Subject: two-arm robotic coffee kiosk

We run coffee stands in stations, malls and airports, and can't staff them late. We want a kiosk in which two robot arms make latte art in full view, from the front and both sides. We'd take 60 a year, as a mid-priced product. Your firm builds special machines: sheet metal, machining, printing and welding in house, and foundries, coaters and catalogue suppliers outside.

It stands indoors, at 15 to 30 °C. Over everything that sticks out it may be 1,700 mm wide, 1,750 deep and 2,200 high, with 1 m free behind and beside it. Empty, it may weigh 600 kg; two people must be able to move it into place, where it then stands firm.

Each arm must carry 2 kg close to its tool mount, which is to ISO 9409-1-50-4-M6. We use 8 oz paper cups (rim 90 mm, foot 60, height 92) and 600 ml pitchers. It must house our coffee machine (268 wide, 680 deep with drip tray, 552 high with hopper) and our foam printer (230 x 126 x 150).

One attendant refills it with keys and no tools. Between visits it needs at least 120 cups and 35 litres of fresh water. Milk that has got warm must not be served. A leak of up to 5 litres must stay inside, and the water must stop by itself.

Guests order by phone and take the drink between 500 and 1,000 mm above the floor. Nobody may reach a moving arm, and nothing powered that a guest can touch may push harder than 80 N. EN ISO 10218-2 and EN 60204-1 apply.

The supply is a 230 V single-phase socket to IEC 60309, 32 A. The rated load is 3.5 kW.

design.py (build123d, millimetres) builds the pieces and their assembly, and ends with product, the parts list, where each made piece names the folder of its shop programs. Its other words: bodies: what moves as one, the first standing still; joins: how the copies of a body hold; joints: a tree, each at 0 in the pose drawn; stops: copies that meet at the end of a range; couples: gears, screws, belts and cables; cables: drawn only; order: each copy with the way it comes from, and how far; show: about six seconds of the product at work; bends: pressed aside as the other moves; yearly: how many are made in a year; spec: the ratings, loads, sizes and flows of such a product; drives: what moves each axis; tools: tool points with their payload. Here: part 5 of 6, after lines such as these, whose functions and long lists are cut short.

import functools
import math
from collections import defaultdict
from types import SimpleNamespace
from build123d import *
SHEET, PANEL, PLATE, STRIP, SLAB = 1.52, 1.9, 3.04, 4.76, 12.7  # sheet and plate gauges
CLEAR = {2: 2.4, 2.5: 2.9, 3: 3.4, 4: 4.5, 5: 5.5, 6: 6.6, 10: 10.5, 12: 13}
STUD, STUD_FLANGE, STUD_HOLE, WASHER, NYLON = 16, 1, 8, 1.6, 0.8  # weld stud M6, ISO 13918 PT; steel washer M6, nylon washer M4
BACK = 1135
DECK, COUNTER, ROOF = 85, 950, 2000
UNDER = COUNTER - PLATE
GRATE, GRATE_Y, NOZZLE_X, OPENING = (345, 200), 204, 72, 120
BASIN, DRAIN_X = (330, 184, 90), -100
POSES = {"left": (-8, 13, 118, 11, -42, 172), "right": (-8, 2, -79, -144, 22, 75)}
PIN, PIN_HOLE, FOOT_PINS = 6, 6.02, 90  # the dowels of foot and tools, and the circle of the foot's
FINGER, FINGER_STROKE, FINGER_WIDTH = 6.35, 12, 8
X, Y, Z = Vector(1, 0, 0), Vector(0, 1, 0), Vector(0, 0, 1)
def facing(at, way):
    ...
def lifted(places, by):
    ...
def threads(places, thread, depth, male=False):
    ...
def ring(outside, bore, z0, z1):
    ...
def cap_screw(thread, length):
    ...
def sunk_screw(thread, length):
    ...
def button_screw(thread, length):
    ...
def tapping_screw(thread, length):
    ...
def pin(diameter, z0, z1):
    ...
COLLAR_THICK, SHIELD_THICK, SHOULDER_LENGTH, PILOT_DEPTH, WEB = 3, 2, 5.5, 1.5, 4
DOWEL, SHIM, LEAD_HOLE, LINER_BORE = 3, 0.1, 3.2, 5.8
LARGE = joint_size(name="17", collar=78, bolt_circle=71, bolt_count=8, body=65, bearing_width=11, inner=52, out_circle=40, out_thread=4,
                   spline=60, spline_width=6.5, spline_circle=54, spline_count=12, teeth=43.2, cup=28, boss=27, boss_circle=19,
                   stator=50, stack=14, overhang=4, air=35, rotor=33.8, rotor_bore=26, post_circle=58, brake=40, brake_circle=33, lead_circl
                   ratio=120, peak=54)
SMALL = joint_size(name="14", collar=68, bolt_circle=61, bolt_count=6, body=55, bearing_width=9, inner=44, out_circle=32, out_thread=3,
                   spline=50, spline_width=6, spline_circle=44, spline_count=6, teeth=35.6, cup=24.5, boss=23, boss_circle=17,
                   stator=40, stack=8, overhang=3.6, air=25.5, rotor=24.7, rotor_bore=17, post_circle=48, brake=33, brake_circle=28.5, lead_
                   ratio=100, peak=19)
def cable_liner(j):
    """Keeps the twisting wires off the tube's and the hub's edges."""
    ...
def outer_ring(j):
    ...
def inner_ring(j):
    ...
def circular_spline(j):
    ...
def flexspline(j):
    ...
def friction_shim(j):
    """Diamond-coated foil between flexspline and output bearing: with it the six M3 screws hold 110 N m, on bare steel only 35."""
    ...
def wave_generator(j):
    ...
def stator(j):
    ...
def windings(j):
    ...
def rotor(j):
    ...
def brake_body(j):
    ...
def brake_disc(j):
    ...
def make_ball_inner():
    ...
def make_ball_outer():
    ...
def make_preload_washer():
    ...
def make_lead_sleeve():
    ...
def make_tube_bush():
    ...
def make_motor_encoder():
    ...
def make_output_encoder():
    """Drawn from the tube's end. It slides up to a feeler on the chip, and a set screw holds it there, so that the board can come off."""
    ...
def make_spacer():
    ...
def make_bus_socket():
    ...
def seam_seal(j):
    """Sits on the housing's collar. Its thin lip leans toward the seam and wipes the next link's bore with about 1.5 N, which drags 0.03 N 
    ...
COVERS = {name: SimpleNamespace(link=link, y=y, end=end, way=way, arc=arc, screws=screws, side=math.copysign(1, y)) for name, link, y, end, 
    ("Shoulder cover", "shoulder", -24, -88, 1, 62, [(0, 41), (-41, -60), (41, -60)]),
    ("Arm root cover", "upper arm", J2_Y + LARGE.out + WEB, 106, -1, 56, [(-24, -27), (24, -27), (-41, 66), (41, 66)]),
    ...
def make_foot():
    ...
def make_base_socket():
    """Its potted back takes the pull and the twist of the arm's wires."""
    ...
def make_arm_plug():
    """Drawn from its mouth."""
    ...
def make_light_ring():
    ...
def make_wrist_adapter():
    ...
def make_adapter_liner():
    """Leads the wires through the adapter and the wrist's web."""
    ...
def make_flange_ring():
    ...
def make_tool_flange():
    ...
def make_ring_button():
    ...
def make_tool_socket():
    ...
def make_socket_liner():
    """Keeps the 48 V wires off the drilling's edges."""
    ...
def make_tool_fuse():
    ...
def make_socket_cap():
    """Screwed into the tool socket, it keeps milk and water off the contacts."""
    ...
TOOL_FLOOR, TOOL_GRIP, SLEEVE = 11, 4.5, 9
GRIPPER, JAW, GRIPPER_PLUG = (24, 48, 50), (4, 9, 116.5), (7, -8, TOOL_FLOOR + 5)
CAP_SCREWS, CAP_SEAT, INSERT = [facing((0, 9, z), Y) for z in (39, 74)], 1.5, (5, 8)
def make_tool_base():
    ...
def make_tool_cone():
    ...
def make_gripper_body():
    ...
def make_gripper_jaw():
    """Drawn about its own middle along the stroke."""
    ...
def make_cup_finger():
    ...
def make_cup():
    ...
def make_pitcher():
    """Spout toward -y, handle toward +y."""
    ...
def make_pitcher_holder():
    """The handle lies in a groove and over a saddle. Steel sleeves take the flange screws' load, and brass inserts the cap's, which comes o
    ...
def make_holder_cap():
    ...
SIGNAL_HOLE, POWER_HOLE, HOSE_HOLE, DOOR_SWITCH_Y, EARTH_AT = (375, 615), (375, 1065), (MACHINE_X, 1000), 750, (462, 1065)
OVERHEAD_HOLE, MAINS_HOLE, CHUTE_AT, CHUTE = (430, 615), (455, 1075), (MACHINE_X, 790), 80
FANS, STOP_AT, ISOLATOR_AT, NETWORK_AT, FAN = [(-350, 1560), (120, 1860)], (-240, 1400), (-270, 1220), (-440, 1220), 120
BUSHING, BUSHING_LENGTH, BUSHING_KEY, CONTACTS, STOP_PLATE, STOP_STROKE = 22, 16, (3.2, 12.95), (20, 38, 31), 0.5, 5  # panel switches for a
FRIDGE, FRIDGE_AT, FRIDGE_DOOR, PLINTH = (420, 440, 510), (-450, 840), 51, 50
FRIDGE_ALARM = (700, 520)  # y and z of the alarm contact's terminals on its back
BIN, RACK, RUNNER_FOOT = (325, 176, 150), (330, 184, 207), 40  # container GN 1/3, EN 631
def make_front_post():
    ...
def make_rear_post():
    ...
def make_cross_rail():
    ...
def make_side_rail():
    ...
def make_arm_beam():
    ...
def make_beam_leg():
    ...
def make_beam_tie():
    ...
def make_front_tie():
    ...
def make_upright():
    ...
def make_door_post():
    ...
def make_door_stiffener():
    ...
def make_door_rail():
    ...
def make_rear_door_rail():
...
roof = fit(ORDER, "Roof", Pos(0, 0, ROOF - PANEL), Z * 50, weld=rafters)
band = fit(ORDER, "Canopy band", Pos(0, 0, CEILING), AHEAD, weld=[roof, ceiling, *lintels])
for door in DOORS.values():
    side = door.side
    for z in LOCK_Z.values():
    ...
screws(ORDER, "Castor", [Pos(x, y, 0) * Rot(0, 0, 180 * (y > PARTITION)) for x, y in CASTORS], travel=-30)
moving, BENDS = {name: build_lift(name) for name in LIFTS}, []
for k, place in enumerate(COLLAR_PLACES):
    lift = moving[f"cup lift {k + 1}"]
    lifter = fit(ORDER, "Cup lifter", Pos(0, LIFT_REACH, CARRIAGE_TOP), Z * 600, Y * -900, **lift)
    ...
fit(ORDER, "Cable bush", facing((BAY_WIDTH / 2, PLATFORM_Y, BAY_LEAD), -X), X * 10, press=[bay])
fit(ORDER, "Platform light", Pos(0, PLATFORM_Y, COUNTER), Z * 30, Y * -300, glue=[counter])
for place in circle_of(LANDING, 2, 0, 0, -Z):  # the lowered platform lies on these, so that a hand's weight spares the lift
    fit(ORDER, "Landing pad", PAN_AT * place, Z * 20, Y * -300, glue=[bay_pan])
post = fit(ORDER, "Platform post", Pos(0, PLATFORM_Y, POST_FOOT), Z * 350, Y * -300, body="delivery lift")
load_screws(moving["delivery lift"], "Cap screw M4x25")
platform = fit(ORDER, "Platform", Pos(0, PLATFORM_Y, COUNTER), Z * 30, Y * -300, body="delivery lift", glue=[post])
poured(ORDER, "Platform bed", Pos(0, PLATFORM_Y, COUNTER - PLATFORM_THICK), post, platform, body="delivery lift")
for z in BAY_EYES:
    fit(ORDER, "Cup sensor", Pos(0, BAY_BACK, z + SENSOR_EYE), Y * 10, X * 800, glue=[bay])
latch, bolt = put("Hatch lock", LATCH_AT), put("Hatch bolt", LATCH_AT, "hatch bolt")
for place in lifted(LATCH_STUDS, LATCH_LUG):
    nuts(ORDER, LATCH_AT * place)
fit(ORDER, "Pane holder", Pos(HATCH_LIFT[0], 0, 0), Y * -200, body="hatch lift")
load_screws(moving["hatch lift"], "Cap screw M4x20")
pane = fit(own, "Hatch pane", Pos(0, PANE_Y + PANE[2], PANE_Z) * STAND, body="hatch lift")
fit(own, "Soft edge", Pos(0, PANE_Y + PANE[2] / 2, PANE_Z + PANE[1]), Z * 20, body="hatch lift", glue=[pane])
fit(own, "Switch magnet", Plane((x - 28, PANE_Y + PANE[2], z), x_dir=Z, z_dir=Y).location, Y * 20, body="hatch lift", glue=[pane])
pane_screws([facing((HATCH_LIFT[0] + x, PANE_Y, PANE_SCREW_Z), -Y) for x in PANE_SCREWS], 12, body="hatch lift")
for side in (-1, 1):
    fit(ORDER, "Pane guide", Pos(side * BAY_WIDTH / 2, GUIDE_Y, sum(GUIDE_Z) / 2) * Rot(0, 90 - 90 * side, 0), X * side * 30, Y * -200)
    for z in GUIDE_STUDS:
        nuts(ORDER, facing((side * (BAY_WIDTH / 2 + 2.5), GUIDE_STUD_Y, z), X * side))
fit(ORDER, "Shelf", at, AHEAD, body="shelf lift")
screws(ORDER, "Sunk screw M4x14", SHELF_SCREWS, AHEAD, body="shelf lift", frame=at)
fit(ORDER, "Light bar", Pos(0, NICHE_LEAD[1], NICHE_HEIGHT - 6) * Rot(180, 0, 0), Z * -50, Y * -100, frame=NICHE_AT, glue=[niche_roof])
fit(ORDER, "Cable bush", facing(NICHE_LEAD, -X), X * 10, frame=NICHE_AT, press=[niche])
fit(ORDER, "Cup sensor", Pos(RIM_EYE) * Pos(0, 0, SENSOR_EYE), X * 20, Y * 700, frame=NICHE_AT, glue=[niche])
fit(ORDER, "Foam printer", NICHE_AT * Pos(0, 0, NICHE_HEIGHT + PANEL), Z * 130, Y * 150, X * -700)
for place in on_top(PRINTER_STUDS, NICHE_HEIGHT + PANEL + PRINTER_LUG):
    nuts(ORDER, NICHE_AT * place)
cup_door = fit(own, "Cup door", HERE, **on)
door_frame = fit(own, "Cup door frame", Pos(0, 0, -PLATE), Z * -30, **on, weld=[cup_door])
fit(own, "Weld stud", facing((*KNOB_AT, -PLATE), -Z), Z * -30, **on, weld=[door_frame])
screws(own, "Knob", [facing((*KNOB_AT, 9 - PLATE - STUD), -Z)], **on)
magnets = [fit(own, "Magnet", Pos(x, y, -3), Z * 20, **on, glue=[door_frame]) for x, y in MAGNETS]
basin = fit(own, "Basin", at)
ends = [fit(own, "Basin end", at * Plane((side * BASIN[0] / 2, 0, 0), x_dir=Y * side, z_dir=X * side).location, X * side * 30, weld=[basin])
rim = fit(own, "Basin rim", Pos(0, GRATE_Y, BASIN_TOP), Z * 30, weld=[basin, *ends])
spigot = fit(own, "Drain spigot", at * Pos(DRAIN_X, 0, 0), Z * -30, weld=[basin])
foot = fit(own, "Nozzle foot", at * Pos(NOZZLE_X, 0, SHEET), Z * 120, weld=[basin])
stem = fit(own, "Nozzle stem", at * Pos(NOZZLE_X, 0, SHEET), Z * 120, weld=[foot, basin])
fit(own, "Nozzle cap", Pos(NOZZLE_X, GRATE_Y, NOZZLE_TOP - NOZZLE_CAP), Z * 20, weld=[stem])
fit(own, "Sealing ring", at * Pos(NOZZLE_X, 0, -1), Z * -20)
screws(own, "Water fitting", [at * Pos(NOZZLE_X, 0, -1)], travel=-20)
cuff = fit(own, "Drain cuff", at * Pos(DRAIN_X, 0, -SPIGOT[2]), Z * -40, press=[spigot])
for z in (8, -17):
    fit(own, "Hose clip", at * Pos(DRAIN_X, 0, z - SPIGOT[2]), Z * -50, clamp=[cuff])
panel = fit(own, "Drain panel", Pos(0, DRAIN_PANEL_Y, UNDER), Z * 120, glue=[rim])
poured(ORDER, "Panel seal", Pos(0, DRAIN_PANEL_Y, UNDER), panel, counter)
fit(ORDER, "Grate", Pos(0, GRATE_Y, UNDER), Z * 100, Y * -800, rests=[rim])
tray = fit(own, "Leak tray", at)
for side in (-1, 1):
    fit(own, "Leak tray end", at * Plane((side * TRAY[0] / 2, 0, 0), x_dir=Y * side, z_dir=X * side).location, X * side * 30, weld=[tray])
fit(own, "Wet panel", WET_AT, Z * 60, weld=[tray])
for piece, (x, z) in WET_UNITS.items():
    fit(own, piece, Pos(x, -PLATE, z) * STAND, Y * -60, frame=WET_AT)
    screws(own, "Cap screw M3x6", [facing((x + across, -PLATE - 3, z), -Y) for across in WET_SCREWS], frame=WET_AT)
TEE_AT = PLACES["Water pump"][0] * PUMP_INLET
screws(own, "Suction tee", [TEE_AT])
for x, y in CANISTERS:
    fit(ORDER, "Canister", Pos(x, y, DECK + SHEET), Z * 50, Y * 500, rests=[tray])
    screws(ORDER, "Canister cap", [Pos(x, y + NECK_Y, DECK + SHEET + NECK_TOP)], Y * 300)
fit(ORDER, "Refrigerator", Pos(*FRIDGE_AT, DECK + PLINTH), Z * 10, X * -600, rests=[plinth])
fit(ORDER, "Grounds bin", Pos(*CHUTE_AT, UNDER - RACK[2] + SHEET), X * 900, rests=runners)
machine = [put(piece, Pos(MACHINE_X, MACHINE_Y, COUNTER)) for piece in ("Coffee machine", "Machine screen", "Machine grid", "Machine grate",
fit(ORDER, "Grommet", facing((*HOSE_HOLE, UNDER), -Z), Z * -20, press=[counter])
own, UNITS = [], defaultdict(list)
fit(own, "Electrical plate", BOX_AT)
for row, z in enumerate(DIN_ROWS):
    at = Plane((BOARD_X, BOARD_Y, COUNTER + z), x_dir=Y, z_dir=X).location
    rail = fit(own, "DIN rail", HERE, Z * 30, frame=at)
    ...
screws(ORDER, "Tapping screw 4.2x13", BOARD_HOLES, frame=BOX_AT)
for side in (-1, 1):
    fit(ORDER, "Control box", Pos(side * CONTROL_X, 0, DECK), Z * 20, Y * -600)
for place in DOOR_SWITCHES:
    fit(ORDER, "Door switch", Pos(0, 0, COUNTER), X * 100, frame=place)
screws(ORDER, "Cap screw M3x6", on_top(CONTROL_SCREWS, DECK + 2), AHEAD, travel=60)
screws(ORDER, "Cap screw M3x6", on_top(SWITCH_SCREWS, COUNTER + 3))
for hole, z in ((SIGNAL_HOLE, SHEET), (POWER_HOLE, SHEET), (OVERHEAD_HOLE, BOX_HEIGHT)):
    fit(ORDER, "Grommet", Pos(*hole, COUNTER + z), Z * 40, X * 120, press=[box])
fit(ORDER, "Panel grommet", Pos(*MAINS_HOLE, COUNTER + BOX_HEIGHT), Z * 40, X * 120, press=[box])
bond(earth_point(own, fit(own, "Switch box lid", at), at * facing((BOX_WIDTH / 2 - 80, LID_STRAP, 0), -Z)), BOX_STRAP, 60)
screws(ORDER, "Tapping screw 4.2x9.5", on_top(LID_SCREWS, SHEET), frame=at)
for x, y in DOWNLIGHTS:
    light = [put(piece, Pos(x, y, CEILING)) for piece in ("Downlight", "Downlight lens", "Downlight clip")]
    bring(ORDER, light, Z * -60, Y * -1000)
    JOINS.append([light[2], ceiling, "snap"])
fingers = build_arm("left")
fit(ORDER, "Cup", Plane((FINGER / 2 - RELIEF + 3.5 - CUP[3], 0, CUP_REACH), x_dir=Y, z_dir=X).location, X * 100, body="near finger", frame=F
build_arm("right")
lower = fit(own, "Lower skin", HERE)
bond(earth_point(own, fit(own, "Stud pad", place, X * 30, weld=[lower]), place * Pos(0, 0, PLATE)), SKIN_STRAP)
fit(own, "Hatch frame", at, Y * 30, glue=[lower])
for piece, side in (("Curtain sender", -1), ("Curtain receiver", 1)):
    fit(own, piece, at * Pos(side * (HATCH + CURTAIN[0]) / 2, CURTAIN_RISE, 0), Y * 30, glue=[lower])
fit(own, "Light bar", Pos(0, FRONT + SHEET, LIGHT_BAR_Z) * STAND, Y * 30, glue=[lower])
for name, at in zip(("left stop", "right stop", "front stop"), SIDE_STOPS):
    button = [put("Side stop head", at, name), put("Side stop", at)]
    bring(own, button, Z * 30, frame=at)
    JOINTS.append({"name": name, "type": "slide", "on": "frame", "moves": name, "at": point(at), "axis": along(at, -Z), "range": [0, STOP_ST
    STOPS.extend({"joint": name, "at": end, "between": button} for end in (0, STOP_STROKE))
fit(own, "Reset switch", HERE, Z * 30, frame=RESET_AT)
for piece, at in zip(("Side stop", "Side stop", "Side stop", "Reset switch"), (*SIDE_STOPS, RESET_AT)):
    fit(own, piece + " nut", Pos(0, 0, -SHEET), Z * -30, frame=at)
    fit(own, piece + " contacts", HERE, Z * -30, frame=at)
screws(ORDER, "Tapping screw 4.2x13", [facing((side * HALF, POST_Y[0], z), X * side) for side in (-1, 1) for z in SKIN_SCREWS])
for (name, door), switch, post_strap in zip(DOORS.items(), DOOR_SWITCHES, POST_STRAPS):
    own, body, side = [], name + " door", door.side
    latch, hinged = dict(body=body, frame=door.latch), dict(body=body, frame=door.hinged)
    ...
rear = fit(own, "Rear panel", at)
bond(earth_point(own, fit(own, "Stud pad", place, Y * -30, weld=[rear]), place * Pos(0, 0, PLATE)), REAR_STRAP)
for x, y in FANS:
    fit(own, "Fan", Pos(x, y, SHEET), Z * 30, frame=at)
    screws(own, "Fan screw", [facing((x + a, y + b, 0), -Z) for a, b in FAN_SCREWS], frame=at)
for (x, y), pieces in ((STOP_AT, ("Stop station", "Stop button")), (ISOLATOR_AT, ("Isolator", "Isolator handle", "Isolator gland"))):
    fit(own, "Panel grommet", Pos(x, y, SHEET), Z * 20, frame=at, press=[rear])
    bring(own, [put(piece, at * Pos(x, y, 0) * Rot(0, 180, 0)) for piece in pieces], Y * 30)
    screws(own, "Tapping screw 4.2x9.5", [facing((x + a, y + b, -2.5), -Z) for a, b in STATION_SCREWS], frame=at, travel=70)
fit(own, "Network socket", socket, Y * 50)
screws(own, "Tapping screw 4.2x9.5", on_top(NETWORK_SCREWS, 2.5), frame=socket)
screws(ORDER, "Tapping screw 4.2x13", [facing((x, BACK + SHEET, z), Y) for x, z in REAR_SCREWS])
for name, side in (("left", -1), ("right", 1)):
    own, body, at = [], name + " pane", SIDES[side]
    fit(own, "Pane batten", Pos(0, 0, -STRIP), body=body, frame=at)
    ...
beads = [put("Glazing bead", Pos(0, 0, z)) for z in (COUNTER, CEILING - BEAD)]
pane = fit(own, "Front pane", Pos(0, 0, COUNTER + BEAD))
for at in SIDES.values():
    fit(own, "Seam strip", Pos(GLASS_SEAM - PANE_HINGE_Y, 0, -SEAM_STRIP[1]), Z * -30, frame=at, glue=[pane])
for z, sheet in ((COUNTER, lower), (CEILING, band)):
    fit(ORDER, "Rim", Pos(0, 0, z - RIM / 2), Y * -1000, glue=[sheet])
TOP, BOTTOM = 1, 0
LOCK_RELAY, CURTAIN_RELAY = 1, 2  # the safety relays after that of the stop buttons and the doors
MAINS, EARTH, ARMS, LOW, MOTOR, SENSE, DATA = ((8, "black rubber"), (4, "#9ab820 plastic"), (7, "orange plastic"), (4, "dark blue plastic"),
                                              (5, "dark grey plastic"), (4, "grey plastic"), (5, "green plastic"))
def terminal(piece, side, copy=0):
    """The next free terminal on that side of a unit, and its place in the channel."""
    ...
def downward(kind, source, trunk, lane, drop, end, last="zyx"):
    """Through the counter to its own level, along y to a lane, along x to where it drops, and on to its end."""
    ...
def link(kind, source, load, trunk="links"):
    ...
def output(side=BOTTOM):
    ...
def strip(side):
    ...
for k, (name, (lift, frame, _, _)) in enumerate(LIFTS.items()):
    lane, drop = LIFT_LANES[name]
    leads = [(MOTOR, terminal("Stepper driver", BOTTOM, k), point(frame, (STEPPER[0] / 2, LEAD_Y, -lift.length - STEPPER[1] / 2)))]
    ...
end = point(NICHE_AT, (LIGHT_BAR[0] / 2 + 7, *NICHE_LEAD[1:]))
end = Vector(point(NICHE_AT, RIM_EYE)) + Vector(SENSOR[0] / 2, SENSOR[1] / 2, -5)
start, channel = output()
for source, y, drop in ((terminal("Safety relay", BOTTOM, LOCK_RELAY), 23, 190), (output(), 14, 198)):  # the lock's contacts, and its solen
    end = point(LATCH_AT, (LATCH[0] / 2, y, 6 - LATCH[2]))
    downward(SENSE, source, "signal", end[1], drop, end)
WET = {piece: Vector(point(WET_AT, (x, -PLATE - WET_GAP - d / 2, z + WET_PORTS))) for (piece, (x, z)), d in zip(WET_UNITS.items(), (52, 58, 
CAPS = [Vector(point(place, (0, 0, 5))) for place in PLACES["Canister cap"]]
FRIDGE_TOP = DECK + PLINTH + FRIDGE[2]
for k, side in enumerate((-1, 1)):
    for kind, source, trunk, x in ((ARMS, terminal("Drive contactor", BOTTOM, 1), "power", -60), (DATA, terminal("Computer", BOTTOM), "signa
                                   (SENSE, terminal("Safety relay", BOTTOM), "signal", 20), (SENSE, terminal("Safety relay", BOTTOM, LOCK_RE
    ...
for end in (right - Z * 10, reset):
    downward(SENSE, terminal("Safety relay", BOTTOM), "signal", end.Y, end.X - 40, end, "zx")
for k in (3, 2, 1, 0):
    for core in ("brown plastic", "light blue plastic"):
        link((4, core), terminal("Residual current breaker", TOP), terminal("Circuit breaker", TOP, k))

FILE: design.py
link(MAINS, terminal("Circuit breaker", BOTTOM, 3), terminal("Control supply", TOP))
link(LOW, terminal("Control supply", TOP), strip(BOTTOM))
link(MAINS, terminal("Circuit breaker", BOTTOM, 0), terminal("Appliance contactor", BOTTOM))
for load in (terminal("Computer", TOP), terminal("Safety relay", BOTTOM), output(TOP), terminal("Appliance contactor", BOTTOM)):
    link(LOW, strip(BOTTOM), load)
CONTACTORS = [("Drive contactor", 1), ("Drive contactor", 0), ("Appliance contactor", 0)]
for (before, n), (piece, k) in zip([("Safety relay", 0), *CONTACTORS], CONTACTORS):  # their coils, and their mirror contacts in series
    link(SENSE, terminal(before, TOP, n), terminal(piece, TOP, k))
link(SENSE, terminal("Appliance contactor", BOTTOM), terminal("Safety relay", BOTTOM))  # closes the feedback loop
for piece in ("Pump relay", "Valve relay"):
    link(LOW, terminal("Appliance contactor", TOP), terminal(piece, TOP))
    link(SENSE, output(TOP), terminal(piece, TOP))
for relay in range(len(UNITS["Safety relay"])):
    link(SENSE, terminal("Safety relay", BOTTOM, relay), output(TOP))
link(DATA, terminal("Computer", BOTTOM), output(TOP))
for relay in (LOCK_RELAY, CURTAIN_RELAY):
    link(LOW, terminal("Safety relay", BOTTOM), terminal("Safety relay", TOP, relay))
    drivers = [k for k, name in enumerate(LIFTS) if (name == "hatch lift") == (relay == CURTAIN_RELAY)]
    for before, k in zip([None, *drivers], drivers):
        link(LOW, terminal("Safety relay", BOTTOM, relay) if before is None else terminal("Stepper driver", TOP, before), terminal("Stepper driver", TOP, k))
        link(SENSE, output(TOP), terminal("Stepper driver", TOP, k))
link(EARTH, terminal("Residual current breaker", BOTTOM), strip(BOTTOM))  # the supply cable's earth core, which passes the breaker by
start, channel = strip(BOTTOM)
routed(*EARTH, start, "z", channel, "xy", (EARTH_AT[0] - 48, EARTH_AT[1], 0), "zx", MAIN_EARTH[1])
end, channel = terminal("Residual current breaker", BOTTOM)
routed(11, "black rubber", (ISOLATOR_AT[0], BACK + SHEET + 2.5, ISOLATOR_AT[1]), "yzx", (*MAINS_HOLE, ROOF - 70), "zyx", channel, "z", end)
PLUG_AT = Vector(ISOLATOR_AT[0] - 160, BACK + SHEET + GLAND_Z, 28)
fit(ORDER, "Mains plug", facing(PLUG_AT, -X), Y * 100)
routed(13, "black rubber", (ISOLATOR_AT[0], PLUG_AT.Y, ISOLATOR_AT[1] - 34), "zx", PLUG_AT)
end = Vector(point(PLACES["Leak sensor"][0], (0, LEAK_SENSOR[1] / 2, LEAK_SENSOR[2] / 2)))
downward(SENSE, output(), "signal", end.Y, end.X, end)
end = Vector(FRIDGE_AT[0] + FRIDGE[0] / 2, *FRIDGE_ALARM)
downward(SENSE, output(), "signal", end.Y, end.X + 40, end, "zx")

WATER = 8, "blue plastic"
OVER_CANS = 70  # the suction hoses clear the handle of a lifted can
pump, cartridge, valve = WET.values()
routed(*WATER, CAPS[0], "z", CAPS[0] + Z * OVER_CANS, "yzx", point(TEE_AT, Z * 2 * TEE_ARM))
branch = Vector(point(TEE_AT, (TEE_ARM, 0, TEE_ARM)))
routed(*WATER, CAPS[1], "z", CAPS[1] + Z * OVER_CANS, "yx", branch + Y * 70, "yz", branch)
routed(*WATER, pump + X * 28, "yx", cartridge - X * 28)
routed(*WATER, cartridge + X * 28, "yx", valve - X * 13)
routed(*WATER, valve + X * 13, "xz", valve + Vector(80, 0, 130), "yxz", (NOZZLE_X, GRATE_Y, BASIN_FLOOR - 23))
routed(*WATER, cartridge + Z * 16, "zx", (HOSE_HOLE[0] + 12, 0, UNDER - RACK[2] - 20), "yz", (0, HOSE_HOLE[1], COUNTER + HOSE_WELL))  # under the grounds bin
routed(6, "white silicone", (-300, HOSE_HOLE[1], FRIDGE_TOP), "zx", (HOSE_HOLE[0] - 12, 0, 870), "z", (0, 0, COUNTER + HOSE_WELL))  # milk
waste = CAPS[2]
waste_hose(12, (HOSE_HOLE[0], HOSE_HOLE[1] + 14, COUNTER + HOSE_WELL), waste.Z + 410, waste.Z + 390, waste + Y * 20)
waste_hose(25, (DRAIN_X, GRATE_Y, BASIN_FLOOR - SPIGOT[2]), waste.Z + 140, waste.Z + 95, (DRAIN_X, waste.Y - 12), waste + Vector(-10, -12, 0))
waste_hose(16, point(PAN_AT * BAY_DRAIN_AT, Z * -BAY_DRAIN[2]), waste.Z + 72, waste.Z + 55, (waste.X + 90, 700), waste + Vector(20, -2, 0))  # past the wet panel and the can's handle

# ---------------------------------------------------------------- the taught cycle: seconds, the left arm's angles, the right arm's, and the lifts
CYCLE = [
    (0.6, (-10, 16, 123, 1, -52, 163), (7, 11, -98, -123, -8, 27), {"delivery lift": -95}),  # pour; the last drink goes down behind the locked hatch
    (0.5, (18, 17, 126, 44, -63, 157), (-36, 16, -102, -92, 32, 72), {"delivery lift": -170, "cup lift 2": OFFER}),  # right the pitcher
    (0.8, (63, 25, 126, -3, -61, 181), (-10, 6, -95, -125, -38, -48), {"delivery lift": -MIDDLE.travel}),  # to the niche and the nozzle
    (0.1, {"hatch bolt": BOLT_STROKE}),  # arms and lifts stand until the bolt is shot again
    (0.5, {"hatch lift": -240}),
    (0.5, {"hatch lift": 0}),  # once the cup is gone and the curtain is clear
    (0.1, {"hatch bolt": 0}),
    (0.5, (64, 54, 72, -6, -37, 185), (-6, -38, -110, -152, -62, -14), {"delivery lift": -250}),
    (0.3, (64, 54, 72, -6, -37, 185), (-6, -58, -105, -155, -75, -7), {"delivery lift": -225, "shelf lift": -10}),  # print and rinse
    (0.3, (64, 54, 72, -6, -37, 185), (-6, -38, -110, -152, -62, -14), {"delivery lift": -200, "shelf lift": 0}),
    (0.5, (63, 25, 126, -3, -61, 181), (-10, 6, -95, -125, -38, -48), {"delivery lift": -160}),
    (1.4, (-3, 31, 127, 30, -71, 169), (-69, -21, -114, -205, -48, 198), {"delivery lift": -40, "cup lift 1": OFFER}),
    (0.5, (-22, 58, 127, 0, -95, 180), (-61, -55, -74, -194, -39, 191), {"delivery lift": 0}),  # serve; the pitcher waits for milk
    (0.3, {"near finger": FINGER_STROKE})]
SHOW = [{"move": {**{f"{side} J{k + 1}": angle - POSES[side][k] for side, angles in zip(POSES, arms) for k, angle in enumerate(angles)}, **lifts}, "seconds": seconds}
        for seconds, *arms, lifts in CYCLE]


def copies(name, piece):
    return [piece.moved(place) for place in PLACES[name]]


if __name__ == "__main__":
    assembly = Compound(children=[
        *copies("Floor", make_floor()),  # Floor
        *copies("Counter", make_counter()),  # Counter
        *copies("Arm plate", make_arm_plate()),  # Arm plate
        *copies("Arm pad", make_arm_pad()),  # Arm pad
        *copies("Castor pad", make_castor_pad()),  # Castor pad
        *copies("Stud pad", make_stud_pad()),  # Stud pad
        *copies("Front post", make_front_post()),  # Front post
        *copies("Rear post", make_rear_post()),  # Rear post
        *copies("Cross rail", make_cross_rail()),  # Cross rail
        *copies("Side rail", make_side_rail()),  # Side rail
        *copies("Arm beam", make_arm_beam()),  # Arm beam
        *copies("Beam leg", make_beam_leg()),  # Beam leg
        *copies("Beam tie", make_beam_tie()),  # Beam tie
        *copies("Front tie", make_front_tie()),  # Front tie
        *copies("Upright", make_upright()),  # Upright
        *copies("Door post", make_door_post()),  # Door post
        *copies("Pane batten", make_pane_batten()),  # Pane batten
        *copies("Glazing stop", make_glazing_stop()),  # Glazing stop
        *copies("Door stiffener", make_door_stiffener()),  # Door stiffener
        *copies("Door rail", make_door_rail()),  # Door rail
        *copies("Rear door rail", make_rear_door_rail()),  # Rear door rail
        *copies("Cup door frame", make_cup_door_frame()),  # Cup door frame
        *copies("Lock keeper", make_lock_keeper()),  # Lock keeper
        *copies("Drain panel", make_drain_panel()),  # Drain panel
        *copies("Ceiling", make_ceiling()),  # Ceiling
        *copies("Roof", make_roof()),  # Roof
        *copies("Lower skin", make_lower_skin()),  # Lower skin
        *copies("Canopy band", make_canopy_band()),  # Canopy band
        *copies("Partition", make_partition()),  # Partition
        *copies("Cup door", make_cup_door()),  # Cup door
        *copies("Service door", make_service_door()),  # Service door
        *copies("Rear door", make_rear_door()),  # Rear door
        *copies("Rear panel", make_rear_panel()),  # Rear panel
        *copies("Bay wall", make_bay_wall()),  # Bay wall
        *copies("Bay floor", make_bay_floor()),  # Bay floor
        *copies("Bay pan", make_bay_pan()),  # Bay pan
        *copies("Bay sill", make_bay_sill()),  # Bay sill
        *copies("Bay upstand", make_bay_upstand()),  # Bay upstand
        *copies("Bay spigot", make_bay_spigot()),  # Bay spigot
        *copies("Niche stand", make_niche_stand()),  # Niche stand
        *copies("Lift stand", make_lift_stand()),  # Lift stand
        *copies("Niche wall", make_niche_wall()),  # Niche wall

        *copies("Niche roof", make_niche_roof()),  # Niche roof
        *copies("Magazine", make_magazine()),  # Magazine
        *copies("Fridge stand", make_fridge_stand()),  # Fridge stand
        *copies("Bin runner", make_bin_runner()),  # Bin runner
        *copies("Rim", make_rim()),  # Rim
        *copies("Front pane", make_front_pane()),  # Front pane
        *copies("Side pane", make_side_pane()),  # Side pane
        *copies("Seam strip", make_seam_strip()),  # Seam strip
        *copies("Glazing bead", make_glazing_bead()),  # Glazing bead
        *copies("Pad seal", make_pad_seal()),  # Pad seal
        *copies("Panel seal", make_panel_seal()),  # Panel seal
        *copies("Platform bed", ring(POST_BED, POST, 0, POST_SOCKET)),  # Platform bed
        *copies("Hatch frame", make_hatch_frame()),  # Hatch frame
        *copies("Hatch pane", make_hatch_pane()),  # Hatch pane
        *copies("Soft edge", make_soft_edge()),  # Soft edge
        *copies("Pane guide", make_pane_guide()),  # Pane guide
        *copies("Pane holder", make_pane_holder()),  # Pane holder
        *copies("Platform", make_platform()),  # Platform
        *copies("Platform post", make_platform_post()),  # Platform post
        *copies("Shelf", make_shelf()),  # Shelf
        *copies("Carriage", make_carriage()),  # Carriage
        *copies("Motor block", make_motor_block()),  # Motor block
        *copies("Cup lifter", make_cup_lifter()),  # Cup lifter
        *copies("Cup collar", make_cup_collar()),  # Cup collar
        *copies("Cup stripper", make_cup_stripper()),  # Cup stripper
        *copies("Grate", make_grate()),  # Grate
        *copies("Basin", make_basin()),  # Basin
        *copies("Basin end", make_basin_end()),  # Basin end
        *copies("Basin rim", make_basin_rim()),  # Basin rim
        *copies("Drain spigot", make_drain_spigot()),  # Drain spigot
        *copies("Nozzle foot", make_nozzle_foot()),  # Nozzle foot
        *copies("Nozzle stem", make_nozzle_stem()),  # Nozzle stem
        *copies("Nozzle cap", make_nozzle_cap()),  # Nozzle cap
        *copies("Leak tray", make_leak_tray()),  # Leak tray
        *copies("Leak tray end", make_leak_tray_end()),  # Leak tray end
        *copies("Wet panel", make_wet_panel()),  # Wet panel
        *copies("Electrical plate", make_electrical_plate()),  # Electrical plate
        *copies("Switch box", make_switch_box()),  # Switch box
        *copies("Switch box end", make_switch_box_end()),  # Switch box end
        *copies("Switch box lid", make_switch_box_lid()),  # Switch box lid
        *copies("Lift frame short", make_lift_frame_short()),  # Lift frame short
        *copies("Lift rail short", lift_rail(SHORT)),  # Lift rail short
        *copies("Rail block short", make_rail_block()),  # Rail block short
        *copies("Lift motor short", lift_motor(SHORT)),  # Lift motor short
        *copies("Lift screw short", lift_screw(SHORT)),  # Lift screw short
        *copies("Lift nut short", make_lift_nut()),  # Lift nut short
        *copies("Lift frame middle", make_lift_frame_middle()),  # Lift frame middle
        *copies("Lift rail middle", lift_rail(MIDDLE)),  # Lift rail middle
        *copies("Rail block middle", make_rail_block()),  # Rail block middle
        *copies("Lift motor middle", lift_motor(MIDDLE)),  # Lift motor middle
        *copies("Lift screw middle", lift_screw(MIDDLE)),  # Lift screw middle
        *copies("Lift nut middle", make_lift_nut()),  # Lift nut middle
        *copies("Lift frame long", make_lift_frame_long()),  # Lift frame long
        *copies("Lift rail long", lift_rail(LONG)),  # Lift rail long
        *copies("Rail block long", make_rail_block()),  # Rail block long
        *copies("Lift motor long", lift_motor(LONG)),  # Lift motor long
        *copies("Lift screw long", lift_screw(LONG)),  # Lift screw long
        *copies("Lift nut long", make_lift_nut()),  # Lift nut long
        *copies("Foot", make_foot()),  # Foot
        *copies("Light ring", make_light_ring()),  # Light ring
        *copies("Shoulder casting", make_shoulder_casting()),  # Shoulder casting
        *copies("Upper arm casting", make_upper_arm_casting()),  # Upper arm casting
        *copies("Forearm casting", make_forearm_casting()),  # Forearm casting
        *copies("Wrist casting", make_wrist_casting()),  # Wrist casting
        *copies("Hand casting", make_hand_casting()),  # Hand casting
        *copies("Shoulder cover", make_shoulder_cover()),  # Shoulder cover
        *copies("Arm root cover", make_arm_root_cover()),  # Arm root cover
        *copies("Elbow cover", make_elbow_cover()),  # Elbow cover
        *copies("Forearm cover", make_forearm_cover()),  # Forearm cover
        *copies("Wrist cover", make_wrist_cover()),  # Wrist cover
        *copies("Hand cover", make_hand_cover()),  # Hand cover
        *copies("Wrist adapter", make_wrist_adapter()),  # Wrist adapter
        *copies("Flange ring", make_flange_ring()),  # Flange ring
        *copies("Tool flange", make_tool_flange()),  # Tool flange
        *copies("Tool base", make_tool_base()),  # Tool base
        *copies("Tool cone", make_tool_cone()),  # Tool cone
        *copies("Cup finger", make_cup_finger()),  # Cup finger
        *copies("Pitcher holder", make_pitcher_holder()),  # Pitcher holder
        *copies("Holder cap", make_holder_cap()),  # Holder cap
        *copies("Joint housing 17", make_joint_housing_17()),  # Joint housing 17
        *copies("Bearing shield 17", make_bearing_shield_17()),  # Bearing shield 17
        *copies("End plate 17", make_end_plate_17()),  # End plate 17
        *copies("Rotor shaft 17", make_rotor_shaft_17()),  # Rotor shaft 17
        *copies("Clamp hub 17", make_clamp_hub_17()),  # Clamp hub 17
        *copies("Cable tube 17", make_cable_tube_17()),  # Cable tube 17
        *copies("Drive board 17", make_drive_board_17()),  # Drive board 17
        *copies("Circular spline 17", circular_spline(LARGE)),  # Circular spline 17
        *copies("Flexspline 17", flexspline(LARGE)),  # Flexspline 17
        *copies("Wave generator 17", wave_generator(LARGE)),  # Wave generator 17
        *copies("Stator 17", stator(LARGE)),  # Stator 17
        *copies("Windings 17", windings(LARGE)),  # Windings 17
        *copies("Rotor 17", rotor(LARGE)),  # Rotor 17
        *copies("Output bearing outer ring 17", outer_ring(LARGE)),  # Output bearing outer ring 17
        *copies("Output bearing inner ring 17", inner_ring(LARGE)),  # Output bearing inner ring 17
        *copies("Brake 17", brake_body(LARGE)),  # Brake 17
        *copies("Brake disc 17", brake_disc(LARGE)),  # Brake disc 17
        *copies("Friction shim 17", friction_shim(LARGE)),  # Friction shim 17
        *copies("Cable liner 17", cable_liner(LARGE)),  # Cable liner 17
        *copies("Seam seal 17", seam_seal(LARGE)),  # Seam seal 17
        *copies("Joint housing 14", make_joint_housing_14()),  # Joint housing 14
        *copies("Bearing shield 14", make_bearing_shield_14()),  # Bearing shield 14
        *copies("End plate 14", make_end_plate_14()),  # End plate 14
        *copies("Rotor shaft 14", make_rotor_shaft_14()),  # Rotor shaft 14
        *copies("Clamp hub 14", make_clamp_hub_14()),  # Clamp hub 14
        *copies("Cable tube 14", make_cable_tube_14()),  # Cable tube 14
        *copies("Drive board 14", make_drive_board_14()),  # Drive board 14
        *copies("Circular spline 14", circular_spline(SMALL)),  # Circular spline 14
        *copies("Flexspline 14", flexspline(SMALL)),  # Flexspline 14
        *copies("Wave generator 14", wave_generator(SMALL)),  # Wave generator 14
        *copies("Stator 14", stator(SMALL)),  # Stator 14
        *copies("Windings 14", windings(SMALL)),  # Windings 14
        *copies("Rotor 14", rotor(SMALL)),  # Rotor 14
        *copies("Output bearing outer ring 14", outer_ring(SMALL)),  # Output bearing outer ring 14
        *copies("Output bearing inner ring 14", inner_ring(SMALL)),  # Output bearing inner ring 14
        *copies("Brake 14", brake_body(SMALL)),  # Brake 14
        *copies("Brake disc 14", brake_disc(SMALL)),  # Brake disc 14
        *copies("Friction shim 14", friction_shim(SMALL)),  # Friction shim 14
        *copies("Cable liner 14", cable_liner(SMALL)),  # Cable liner 14
        *copies("Seam seal 14", seam_seal(SMALL)),  # Seam seal 14
        *copies("Ball bearing inner ring", make_ball_inner()),  # Ball bearing inner ring
        *copies("Ball bearing outer ring", make_ball_outer()),  # Ball bearing outer ring
        *copies("Preload washer", make_preload_washer()),  # Preload washer
        *copies("Adapter liner", make_adapter_liner()),  # Adapter liner
        *copies("Socket liner", make_socket_liner()),  # Socket liner
        *copies("Lead sleeve", make_lead_sleeve()),  # Lead sleeve
        *copies("Tube bush", make_tube_bush()),  # Tube bush
        *copies("Motor encoder ring", make_motor_encoder()),  # Motor encoder ring
        *copies("Output encoder ring", make_output_encoder()),  # Output encoder ring
        *copies("Spacer", make_spacer()),  # Spacer
        *copies("Bus socket", make_bus_socket()),  # Bus socket
        *copies("Arm plug", make_arm_plug()),  # Arm plug
        *copies("Base socket", make_base_socket()),  # Base socket
        *copies("Dowel", pin(DOWEL, 0, 8)),  # Dowel
        *copies("Tool dowel", pin(PIN, 0, 2 * PIN)),  # Tool dowel
        *copies("Foot dowel", pin(PIN, 0, 20)),  # Foot dowel
        *copies("Ring button", make_ring_button()),  # Ring button
        *copies("Pause button", make_ring_button()),  # Pause button
        *copies("Tool socket", make_tool_socket()),  # Tool socket
        *copies("Socket cap", make_socket_cap()),  # Socket cap
        *copies("Tool fuse", make_tool_fuse()),  # Tool fuse
        *copies("Gripper", make_gripper_body()),  # Gripper
        *copies("Gripper jaw", make_gripper_jaw()),  # Gripper jaw
        *copies("Gripper plug", pin(*GRIPPER_PLUG)),  # Gripper plug
        *copies("Holder sleeve", ring(SLEEVE, CLEAR[6], 0, TOOL_GRIP)),  # Holder sleeve
        *copies("Threaded insert", ring(INSERT[0], 4, -INSERT[1], 0)),  # Threaded insert
        *copies("Pitcher", make_pitcher()),  # Pitcher
        *copies("Cup", make_cup()),  # Cup
        *copies("Cup stack", make_cup_stack()),  # Cup stack
        *copies("Castor", make_castor()),  # Castor
        *copies("Left hinge pin", make_left_hinge_pin()),  # Left hinge pin
        *copies("Left hinge socket", make_left_hinge_socket()),  # Left hinge socket
        *copies("Right hinge pin", make_right_hinge_pin()),  # Right hinge pin
        *copies("Right hinge socket", make_right_hinge_socket()),  # Right hinge socket
        *copies("Pane hinge", make_pane_hinge()),  # Pane hinge
        *copies("Pane hinge leaf", make_pane_hinge_leaf()),  # Pane hinge leaf
        *copies("Safety hinge", make_safety_hinge()),  # Safety hinge
        *copies("Safety hinge leaf", make_pane_hinge_leaf()),  # Safety hinge leaf
        *copies("Lock body", make_lock_body()),  # Lock body
        *copies("Lock cam", make_lock_cam()),  # Lock cam
        *copies("Lock nut", make_lock_nut()),  # Lock nut
        *copies("Lock washer", ring(26, 19.2, 0, WASHER)),  # Lock washer
        *copies("Water fitting", make_water_fitting()),  # Water fitting
        *copies("Sealing ring", make_sealing_ring()),  # Sealing ring
        *copies("Drain cuff", ring(CUFF, SPIGOT[0] - 0.2, -25, 25)),  # Drain cuff
        *copies("Hose clip", make_hose_clip()),  # Hose clip
        *copies("Weld stud", make_weld_stud()),  # Weld stud
        *copies("Nut", make_nut()),  # Nut
        *copies("Washer", ring(12, 6.4, 0, WASHER)),  # Washer
        *copies("Nylon washer", ring(9, 4.3, 0, NYLON)),  # Nylon washer
        *copies("Spring washer", ring(11.8, 6.1, 0, WASHER)),  # Spring washer
        *copies("Buffer", make_buffer()),  # Buffer
        *copies("Landing pad", make_landing_pad()),  # Landing pad
        *copies("Tip bush", make_tip_bush()),  # Tip bush
        *copies("Home sensor", make_home_sensor()),  # Home sensor
        *copies("Cup sensor", make_cup_sensor()),  # Cup sensor
        *copies("Collar light", make_collar_light()),  # Collar light
        *copies("Platform light", make_platform_light()),  # Platform light
        *copies("Light bar", make_light_bar()),  # Light bar
        *copies("Downlight", make_downlight()),  # Downlight
        *copies("Downlight lens", make_downlight_lens()),  # Downlight lens
        *copies("Downlight clip", make_downlight_clip()),  # Downlight clip
        *copies("Knob", make_knob()),  # Knob
        *copies("Magnet", pin(10, 0, 3)),  # Magnet
        *copies("Coffee machine", make_coffee_machine()),  # Coffee machine
        *copies("Machine screen", make_machine_screen()),  # Machine screen
        *copies("Machine grid", make_machine_grid()),  # Machine grid
        *copies("Machine grate", make_machine_grate()),  # Machine grate
        *copies("Machine hopper", make_machine_hopper()),  # Machine hopper
        *copies("Machine tube", make_machine_tube()),  # Machine tube
        *copies("Machine catch", make_machine_catch()),  # Machine catch
        *copies("Foam printer", make_printer()),  # Foam printer
        *copies("Refrigerator", make_refrigerator()),  # Refrigerator
        *copies("Canister", make_canister()),  # Canister
        *copies("Canister cap", make_canister_cap()),  # Canister cap
        *copies("Grounds bin", make_grounds_bin()),  # Grounds bin
        *copies("Water pump", make_water_pump()),  # Water pump
        *copies("Suction tee", make_suction_tee()),  # Suction tee
        *copies("Water filter", make_water_filter()),  # Water filter
        *copies("Rinse valve", make_rinse_valve()),  # Rinse valve
        *copies("Leak sensor", make_leak_sensor()),  # Leak sensor
        *copies("DIN rail", make_din_rail()),  # DIN rail
        *copies("Residual current breaker", din_unit("Residual current breaker")),  # Residual current breaker
        *copies("Circuit breaker", din_unit("Circuit breaker")),  # Circuit breaker
        *copies("Drive contactor", din_unit("Drive contactor")),  # Drive contactor
        *copies("Appliance contactor", din_unit("Appliance contactor")),  # Appliance contactor
        *copies("Safety relay", din_unit("Safety relay")),  # Safety relay
        *copies("Terminal strip", din_unit("Terminal strip")),  # Terminal strip
        *copies("Arm supply", din_unit("Arm supply")),  # Arm supply
        *copies("Arm breaker", din_unit("Arm breaker")),  # Arm breaker
        *copies("Control supply", din_unit("Control supply")),  # Control supply
        *copies("Computer", din_unit("Computer")),  # Computer
        *copies("Input output controller", din_unit("Input output controller")),  # Input output controller
        *copies("Stepper driver", din_unit("Stepper driver")),  # Stepper driver
        *copies("Pump relay", din_unit("Pump relay")),  # Pump relay
        *copies("Valve relay", din_unit("Valve relay")),  # Valve relay
        *copies("Control box", make_control_box()),  # Control box
        *copies("Door switch", make_door_switch()),  # Door switch
        *copies("Switch magnet", make_switch_magnet()),  # Switch magnet
        *copies("Hatch lock", make_hatch_lock()),  # Hatch lock
        *copies("Hatch bolt", make_hatch_bolt()),  # Hatch bolt
        *copies("Curtain sender", make_light_curtain()),  # Curtain sender
        *copies("Curtain receiver", make_light_curtain()),  # Curtain receiver
        *copies("Fan", make_fan()),  # Fan
        *copies("Mains plug", make_mains_plug()),  # Mains plug
        *copies("Earth stud", make_earth_stud()),  # Earth stud
        *copies("Earth lug", make_earth_lug()),  # Earth lug
        *copies("Cable bush", make_cable_bush()),  # Cable bush
        *copies("Grommet", make_grommet()),  # Grommet
        *copies("Stop station", station()),  # Stop station
        *copies("Stop button", make_stop_button()),  # Stop button
        *copies("Side stop", make_side_stop()),  # Side stop
        *copies("Side stop head", make_side_stop_head()),  # Side stop head
        *copies("Side stop nut", make_switch_nut()),  # Side stop nut
        *copies("Side stop contacts", make_contact_block()),  # Side stop contacts
        *copies("Reset switch", make_reset_switch()),  # Reset switch
        *copies("Reset switch nut", make_switch_nut()),  # Reset switch nut
        *copies("Reset switch contacts", make_contact_block()),  # Reset switch contacts
        *copies("Isolator", station()),  # Isolator
        *copies("Isolator handle", make_isolator_handle()),  # Isolator handle
        *copies("Isolator gland", make_isolator_gland()),  # Isolator gland
        *copies("Panel grommet", make_panel_grommet()),  # Panel grommet
        *copies("Network socket", make_network_socket()),  # Network socket
        *copies("Cap screw M2x10", cap_screw(2, 10)),  # Cap screw M2x10
        *copies("Cap screw M3x6", cap_screw(3, 6)),  # Cap screw M3x6
        *copies("Cap screw M3x8", cap_screw(3, 8)),  # Cap screw M3x8
        *copies("Cap screw M3x10", cap_screw(3, 10)),  # Cap screw M3x10
        *copies("Cap screw M3x12", cap_screw(3, 12)),  # Cap screw M3x12
        *copies("Cap screw M3x16", cap_screw(3, 16)),  # Cap screw M3x16
        *copies("Cap screw M4x10", cap_screw(4, 10)),  # Cap screw M4x10
        *copies("Cap screw M4x16", cap_screw(4, 16)),  # Cap screw M4x16
        *copies("Cap screw M4x20", cap_screw(4, 20)),  # Cap screw M4x20
        *copies("Cap screw M4x25", cap_screw(4, 25)),  # Cap screw M4x25
        *copies("Cap screw M5x16", cap_screw(5, 16)),  # Cap screw M5x16
        *copies("Cap screw M6x12", cap_screw(6, 12)),  # Cap screw M6x12
        *copies("Cap screw M6x20", cap_screw(6, 20)),  # Cap screw M6x20
        *copies("Cover screw", cap_screw(2.5, 8)),  # Cover screw
        *copies("Sunk screw M4x20", sunk_screw(4, 20)),  # Sunk screw M4x20
        *copies("Sunk screw M4x14", sunk_screw(4, 14)),  # Sunk screw M4x14
        *copies("Set screw", pin(3, -3, 0)),  # Set screw
        *copies("Set screw M2x3", pin(2, -3, 0)),  # Set screw M2x3
        *copies("Button screw M4x12", button_screw(4, 12)),  # Button screw M4x12
        *copies("Button screw M4x16", button_screw(4, 16)),  # Button screw M4x16
        *copies("Fan screw", tapping_screw(5.5, 13)),  # Fan screw
        *copies("Tapping screw 4.2x9.5", tapping_screw(4.2, 9.5)),  # Tapping screw 4.2x9.5
        *copies("Tapping screw 4.2x13", tapping_screw(4.2, 13)),  # Tapping screw 4.2x13
    ])


def made(folder, material, finish):
    return {"folder": folder, "material": material, "finish": finish}


def bought(name, material, finish, grams, threads=None, **more):
    return {"bought": name, "material": material, "finish": finish, "grams": grams, **({"threads": threads} if threads else {}), **more}


def port_thread(male, place, deeper=0):
    thread, pitch, length = PUMP_PORT
    return [{"male": male, "d": thread, "pitch": pitch, "from": point(place), "to": point(place, Z * -(length + deeper))}]


def bushing_thread(male, start, end):
    return [{"male": male, "d": BUSHING, "pitch": 1.5, "from": (0, 0, start), "to": (0, 0, end)}]


product = {
    "name": "Two-arm latte-art coffee kiosk",
    "yearly": 60,
    "pieces": {
        "Floor": made("floor", "mild steel S235", "white paint"),
        "Counter": made("counter", "mild steel S235", "white paint"),
        "Arm plate": made("arm_plate", "mild steel S235", "white paint"),
        "Arm pad": made("arm_pad", "mild steel S235", "white paint"),
        "Castor pad": made("castor_pad", "mild steel S235", "white paint"),
        "Stud pad": made("stud_pad", "mild steel S235", "white paint"),
        "Front post": made("front_post", "mild steel S235", "white paint"),
        "Rear post": made("rear_post", "mild steel S235", "white paint"),
        "Cross rail": made("cross_rail", "mild steel S235", "white paint"),
        "Side rail": made("side_rail", "mild steel S235", "white paint"),
        "Arm beam": made("arm_beam", "mild steel S235", "white paint"),
        "Beam leg": made("beam_leg", "mild steel S235", "white paint"),
        "Beam tie": made("beam_tie", "mild steel S235", "white paint"),
        "Front tie": made("front_tie", "mild steel S235", "white paint"),
        "Upright": made("upright", "mild steel S235", "white paint"),
        "Door post": made("door_post", "mild steel S235", "white paint"),
        "Pane batten": made("pane_batten", "mild steel S235", "white paint"),
        "Glazing stop": made("glazing_stop", "mild steel S235", "white paint"),
        "Door stiffener": made("door_stiffener", "mild steel S235", "white paint"),
        "Door rail": made("door_rail", "mild steel S235", "white paint"),
        "Rear door rail": made("rear_door_rail", "mild steel S235", "white paint"),
        "Cup door frame": made("cup_door_frame", "mild steel S235", "white paint"),
        "Lock keeper": made("lock_keeper", "mild steel S235", "white paint"),
        "Drain panel": made("drain_panel", "mild steel S235", "white paint"),
        "Ceiling": made("ceiling", "steel DC01", "white paint"),
        "Roof": made("roof", "steel DC01", "white paint"),
        "Lower skin": made("lower_skin", "steel DC01", "white paint"),
        "Canopy band": made("canopy_band", "steel DC01", "white paint"),
        "Partition": made("partition", "steel DC01", "white paint"),
        "Cup door": made("cup_door", "steel DC01", "white paint"),
        "Service door": made("service_door", "steel DC01", "white paint"),
        "Rear door": made("rear_door", "steel DC01", "white paint"),
        "Rear panel": made("rear_panel", "steel DC01", "white paint"),
        "Bay wall": made("bay_wall", "stainless steel 304", "white paint"),
        "Bay floor": made("bay_floor", "mild steel S235", "white paint"),
        "Bay pan": made("bay_pan", "stainless steel 304", "white paint"),
        "Bay sill": made("bay_sill", "stainless steel 304", "white paint"),
        "Bay upstand": made("bay_upstand", "stainless steel 304", "white paint"),
        "Bay spigot": made("bay_spigot", "stainless steel 304", "white paint"),
        "Niche stand": made("niche_stand", "steel DC01", "white paint"),
        "Lift stand": made("lift_stand", "steel DC01", "white paint"),
        "Niche wall": made("niche_wall", "steel DC01", "white paint"),
        "Niche roof": made("niche_roof", "steel DC01", "white paint"),
        "Magazine": made("magazine", "steel DC01", "white paint"),
        "Fridge stand": made("fridge_stand", "steel DC01", "white paint"),
        "Bin runner": made("bin_runner", "steel DC01", "white paint"),
        "Rim": made("rim", "aluminium 5052-H32", "white paint"),
        "Front pane": made("front_pane", "acrylic", "clear"),
        "Side pane": made("side_pane", "acrylic", "clear"),
        "Seam strip": made("seam_strip", "acrylic", "clear"),
        "Glazing bead": bought("clear MS polymer sealant, a bead 4 x 3", "MS polymer rubber", "clear", 28),
        "Pad seal": bought("food-grade silicone sealant, a joint 1.5 x 3", "silicone rubber", "light grey silicone", 2.2),
        "Panel seal": bought("food-grade silicone sealant, a joint 1 x 3", "silicone rubber", "light grey silicone", 5.5),
        "Platform bed": bought("polyurethane potting resin, two parts", "polyurethane rubber", "grey rubber", 3),
        "Hatch frame": made("hatch_frame", "acrylic", "white plastic"),
        "Hatch pane": made("hatch_pane", "acrylic", "#d4d5dd plastic"),
        "Soft edge": bought("self-adhesive hollow edge strip 5 x 12, 238 long", "silicone rubber", "light grey silicone", 9),
        "Pane guide": made("pane_guide", "aluminium 6063-T6", "anodised aluminium"),
        "Pane holder": made("pane_holder", "mild steel S235", "zinc steel"),
        "Platform": made("platform", "aluminium 6061-T6", "white paint"),
        "Platform post": made("platform_post", "aluminium 6061-T6", "anodised aluminium"),
        "Shelf": made("shelf", "aluminium 6061-T6", "white paint"),
        "Carriage": made("carriage", "aluminium 6061-T6", "anodised aluminium"),
        "Motor block": made("motor_block", "aluminium 6061-T6", "aluminium"),
        "Cup lifter": made("cup_lifter", "stainless steel 304", "stainless steel"),
        "Cup collar": made("cup_collar", "PETG", "white paint"),
        "Cup stripper": made("cup_stripper", "rubber EPDM", "white rubber"),
        "Grate": made("grate", "stainless steel 304", "stainless steel"),
        "Basin": made("basin", "stainless steel 304", "stainless steel"),
        "Basin end": made("basin_end", "stainless steel 304", "stainless steel"),
        "Basin rim": made("basin_rim", "stainless steel 304", "stainless steel"),
        "Drain spigot": made("drain_spigot", "stainless steel 304", "stainless steel"),
        "Nozzle foot": made("nozzle_foot", "stainless steel 304", "stainless steel"),
        "Nozzle stem": made("nozzle_stem", "stainless steel 304", "stainless steel"),
        "Nozzle cap": made("nozzle_cap", "stainless steel 304", "stainless steel"),
        "Leak tray": made("leak_tray", "stainless steel 304", "stainless steel"),
        "Leak tray end": made("leak_tray_end", "stainless steel 304", "stainless steel"),
        "Wet panel": made("wet_panel", "stainless steel 304", "stainless steel"),
        "Electrical plate": made("electrical_plate", "galvanised steel DX51D", "zinc steel"),
        "Switch box": made("switch_box", "steel DC01", "white paint"),
        "Switch box end": made("switch_box_end", "steel DC01", "white paint"),
        "Switch box lid": made("switch_box_lid", "steel DC01", "white paint"),
        "Lift frame short": made("lift_frame_short", "mild steel S235", "zinc steel"),
        "Lift rail short": bought("profile rail and carriage miniature 12, long, 257 long, 3.72 kN", "bearing steel", "bright steel", 166),
        "Rail block short": bought("profile rail and carriage miniature 12, long, 257 long, 3.72 kN", "bearing steel", "bright steel", 54, threads(BLOCK_SCREWS, 3, 3.8)),
        "Lift motor short": bought("lead screw stepper motor 17 x 48, Tr8 x 2, 282 long with an end journal, 24 V 1.7 A", "steel", "black steel", 360, threads(lifted(SHORT.motor_screws, -SLAB), 3, 4.5)),
        "Lift screw short": bought("lead screw stepper motor 17 x 48, Tr8 x 2, 282 long with an end journal, 24 V 1.7 A", "stainless steel", "stainless steel", 86),
        "Lift nut short": bought("lead screw stepper motor 17 x 48, Tr8 x 2, 282 long with an end journal, 24 V 1.7 A", "brass", "brass", 12),
        "Lift frame middle": made("lift_frame_middle", "mild steel S235", "zinc steel"),
        "Lift rail middle": bought("profile rail and carriage miniature 12, long, 362 long, 3.72 kN", "bearing steel", "bright steel", 234),
        "Rail block middle": bought("profile rail and carriage miniature 12, long, 362 long, 3.72 kN", "bearing steel", "bright steel", 54, threads(BLOCK_SCREWS, 3, 3.8)),
        "Lift motor middle": bought("lead screw stepper motor 17 x 48, Tr8 x 8, 387 long with an end journal, 24 V 1.7 A", "steel", "black steel", 360, threads(lifted(MIDDLE.motor_screws, -SLAB), 3, 4.5)),
        "Lift screw middle": bought("lead screw stepper motor 17 x 48, Tr8 x 8, 387 long with an end journal, 24 V 1.7 A", "stainless steel", "stainless steel", 120),
        "Lift nut middle": bought("lead screw stepper motor 17 x 48, Tr8 x 8, 387 long with an end journal, 24 V 1.7 A", "brass", "brass", 12),
        "Lift frame long": made("lift_frame_long", "mild steel S235", "zinc steel"),
        "Lift rail long": bought("profile rail and carriage miniature 12, long, 567 long, 3.72 kN", "bearing steel", "bright steel", 367),
        "Rail block long": bought("profile rail and carriage miniature 12, long, 567 long, 3.72 kN", "bearing steel", "bright steel", 54, threads(BLOCK_SCREWS, 3, 3.8)),
        "Lift motor long": bought("lead screw stepper motor 17 x 48, Tr8 x 2, 592 long with an end journal, 24 V 1.7 A", "steel", "black steel", 360, threads(lifted(LONG.motor_screws, -SLAB), 3, 4.5)),
        "Lift screw long": bought("lead screw stepper motor 17 x 48, Tr8 x 2, 592 long with an end journal, 24 V 1.7 A", "stainless steel", "stainless steel", 186),
        "Lift nut long": bought("lead screw stepper motor 17 x 48, Tr8 x 2, 592 long with an end journal, 24 V 1.7 A", "brass", "brass", 12),
        "Foot": made("foot", "aluminium 6061-T6", "white paint"),
        "Light ring": made("light_ring", "acrylic", "#4f9f80 plastic"),
        "Shoulder casting": made("shoulder_casting", "aluminium A356", "white paint"),
        "Upper arm casting": made("upper_arm_casting", "aluminium A356", "white paint"),
        "Forearm casting": made("forearm_casting", "aluminium A356", "white paint"),
        "Wrist casting": made("wrist_casting", "aluminium A356", "white paint"),
        "Hand casting": made("hand_casting", "aluminium A356", "white paint"),
        "Shoulder cover": made("shoulder_cover", "PA12", "white paint"),
        "Arm root cover": made("arm_root_cover", "PA12", "white paint"),
        "Elbow cover": made("elbow_cover", "PA12", "white paint"),
        "Forearm cover": made("forearm_cover", "PA12", "white paint"),
        "Wrist cover": made("wrist_cover", "PA12", "white paint"),
        "Hand cover": made("hand_cover", "PA12", "white paint"),
        "Wrist adapter": made("wrist_adapter", "aluminium 6061-T6", "aluminium"),
        "Flange ring": made("flange_ring", "aluminium 6061-T6", "#a3a3ab anodised aluminium"),
        "Tool flange": made("tool_flange", "aluminium 6061-T6", "aluminium"),
        "Tool base": made("tool_base", "aluminium 6061-T6", "white paint"),
        "Tool cone": made("tool_cone", "PA12", "white paint"),
        "Cup finger": made("cup_finger", "aluminium 6061-T6", "white paint"),
        "Pitcher holder": made("pitcher_holder", "PA12", "white paint"),
        "Holder cap": made("holder_cap", "PA12", "white paint"),
        "Joint housing 17": made("joint_housing_17", "aluminium 6061-T6", "aluminium"),
        "Bearing shield 17": made("bearing_shield_17", "aluminium 6061-T6", "aluminium"),
        "End plate 17": made("end_plate_17", "aluminium 6061-T6", "aluminium"),
        "Rotor shaft 17": made("rotor_shaft_17", "stainless steel 303", "stainless steel"),
        "Clamp hub 17": made("clamp_hub_17", "stainless steel 303", "stainless steel"),
        "Cable tube 17": made("cable_tube_17", "stainless steel 304", "stainless steel"),
        "Drive board 17": made("drive_board_17", "FR4", "green"),
        "Circular spline 17": bought("strain wave reducer, high-torque cup component set 17, 120 to 1, 35 N m at 1400 rpm, bore 11", "ductile iron", "grey steel", 75),
        "Flexspline 17": bought("strain wave reducer, high-torque cup component set 17, 120 to 1, 35 N m at 1400 rpm, bore 11", "alloy steel", "bright steel", 30),
        "Wave generator 17": bought("strain wave reducer, high-torque cup component set 17, 120 to 1, 35 N m at 1400 rpm, bore 11", "alloy steel", "bright steel", 45),
        "Stator 17": bought("frameless torque motor 50 x 14, bore 26, 0.42 N m, 48 V", "laminated silicon steel", "steel", 69),
        "Windings 17": bought("frameless torque motor 50 x 14, bore 26, 0.42 N m, 48 V", "copper, potted", "copper", 43),
        "Rotor 17": bought("frameless torque motor 50 x 14, bore 26, 0.42 N m, 48 V", "steel ring with neodymium magnets", "nickel", 49),
        "Output bearing outer ring 17": bought("crossed roller bearing for reducer 17, bolted, sealed, 11 x 78", "bearing steel", "bright steel", 170),
        "Output bearing inner ring 17": bought("crossed roller bearing for reducer 17, bolted, sealed, 11 x 78", "bearing steel", "bright steel", 150, threads(LARGE.outputs(LARGE.out), LARGE.out_thread, 8) + threads(LARGE.boss_screws(COLLAR_THICK + SHIM), 3, 7)),
        "Brake 17": bought("thin spring-applied brake 0.4 N m, 48 V 5 W, bore 11", "steel", "zinc steel", 58),
        "Brake disc 17": bought("thin spring-applied brake 0.4 N m, 48 V 5 W, bore 11", "steel hub with linings", "black linings", 9),
        "Friction shim 17": bought("diamond-coated friction shim 0.1 for reducer 17", "spring steel", "grey steel", 0.3),
        "Cable liner 17": bought("nylon sleeving 6.4 x 0.3, 80 long", "PA12", "white plastic", 0.5),
        "Seam seal 17": bought("thin-section rotary dust seal with an outer lip, 78 x 81 x 3, greased", "rubber NBR", "black rubber", 1),
        "Joint housing 14": made("joint_housing_14", "aluminium 6061-T6", "aluminium"),
        "Bearing shield 14": made("bearing_shield_14", "aluminium 6061-T6", "aluminium"),
        "End plate 14": made("end_plate_14", "aluminium 6061-T6", "aluminium"),
        "Rotor shaft 14": made("rotor_shaft_14", "stainless steel 303", "stainless steel"),
        "Clamp hub 14": made("clamp_hub_14", "stainless steel 303", "stainless steel"),
        "Cable tube 14": made("cable_tube_14", "stainless steel 304", "stainless steel"),
        "Drive board 14": made("drive_board_14", "FR4", "green"),
        "Circular spline 14": bought("strain wave reducer, cup component set 14, 100 to 1, 7.8 N m, bore 11", "ductile iron", "grey steel", 45),
        "Flexspline 14": bought("strain wave reducer, cup component set 14, 100 to 1, 7.8 N m, bore 11", "alloy steel", "bright steel", 18),
        "Wave generator 14": bought("strain wave reducer, cup component set 14, 100 to 1, 7.8 N m, bore 11", "alloy steel", "bright steel", 27),
        "Stator 14": bought("frameless torque motor 40 x 8, bore 17, 0.1 N m, wound for 48 V", "laminated silicon steel", "steel", 30),
        "Windings 14": bought("frameless torque motor 40 x 8, bore 17, 0.1 N m, wound for 48 V", "copper, potted", "copper", 30),
        "Rotor 14": bought("frameless torque motor 40 x 8, bore 17, 0.1 N m, wound for 48 V", "steel ring with neodymium magnets", "nickel", 22),
        "Output bearing outer ring 14": bought("crossed roller bearing for reducer 14, bolted, sealed, 11 x 68", "bearing steel", "bright steel", 120),
        "Output bearing inner ring 14": bought("crossed roller bearing for reducer 14, bolted, sealed, 11 x 68", "bearing steel", "bright steel", 100, threads(SMALL.outputs(SMALL.out), SMALL.out_thread, 8) + threads(SMALL.boss_screws(COLLAR_THICK + SHIM), 3, 7)),
        "Brake 14": bought("thin spring-applied brake 0.14 N m, 48 V 5 W, bore 11", "steel", "zinc steel", 38),
        "Brake disc 14": bought("thin spring-applied brake 0.14 N m, 48 V 5 W, bore 11", "steel hub with linings", "black linings", 6),
        "Friction shim 14": bought("diamond-coated friction shim 0.1 for reducer 14", "spring steel", "grey steel", 0.2),
        "Cable liner 14": bought("nylon sleeving 6.4 x 0.3, 70 long", "PA12", "white plastic", 0.5),
        "Seam seal 14": bought("thin-section rotary dust seal with an outer lip, 68 x 71 x 3, greased", "rubber NBR", "black rubber", 1),
        "Ball bearing inner ring": {"bought": "BEARING 6801"},
        "Ball bearing outer ring": {"bought": "BEARING 6801"},
        "Preload washer": bought("wave spring washer for bearing 6801, 20.6 x 17.5 x 0.2, 25 N", "spring steel", "blackened steel", 0.15),
        "Adapter liner": bought("nylon tube 8 x 1, 16 long", "PA12", "white plastic", 0.4),
        "Socket liner": bought("nylon sleeving 6 x 0.3, 10 long", "PA12", "white plastic", 0.05),
        "Lead sleeve": bought("silicone glass sleeving 3 x 0.3", "silicone", "white silicone", 0.02),
        "Tube bush": bought("plain bearing bush 8 x 9 x 5, dry running", "PTFE compound", "yellow plastic", 0.1),
        "Motor encoder ring": bought("magnetic encoder disc 30 for the iC-MU, nonius tracks of 32 and 31 pole pairs, bore 11", "ferrite on steel", "black", 6),
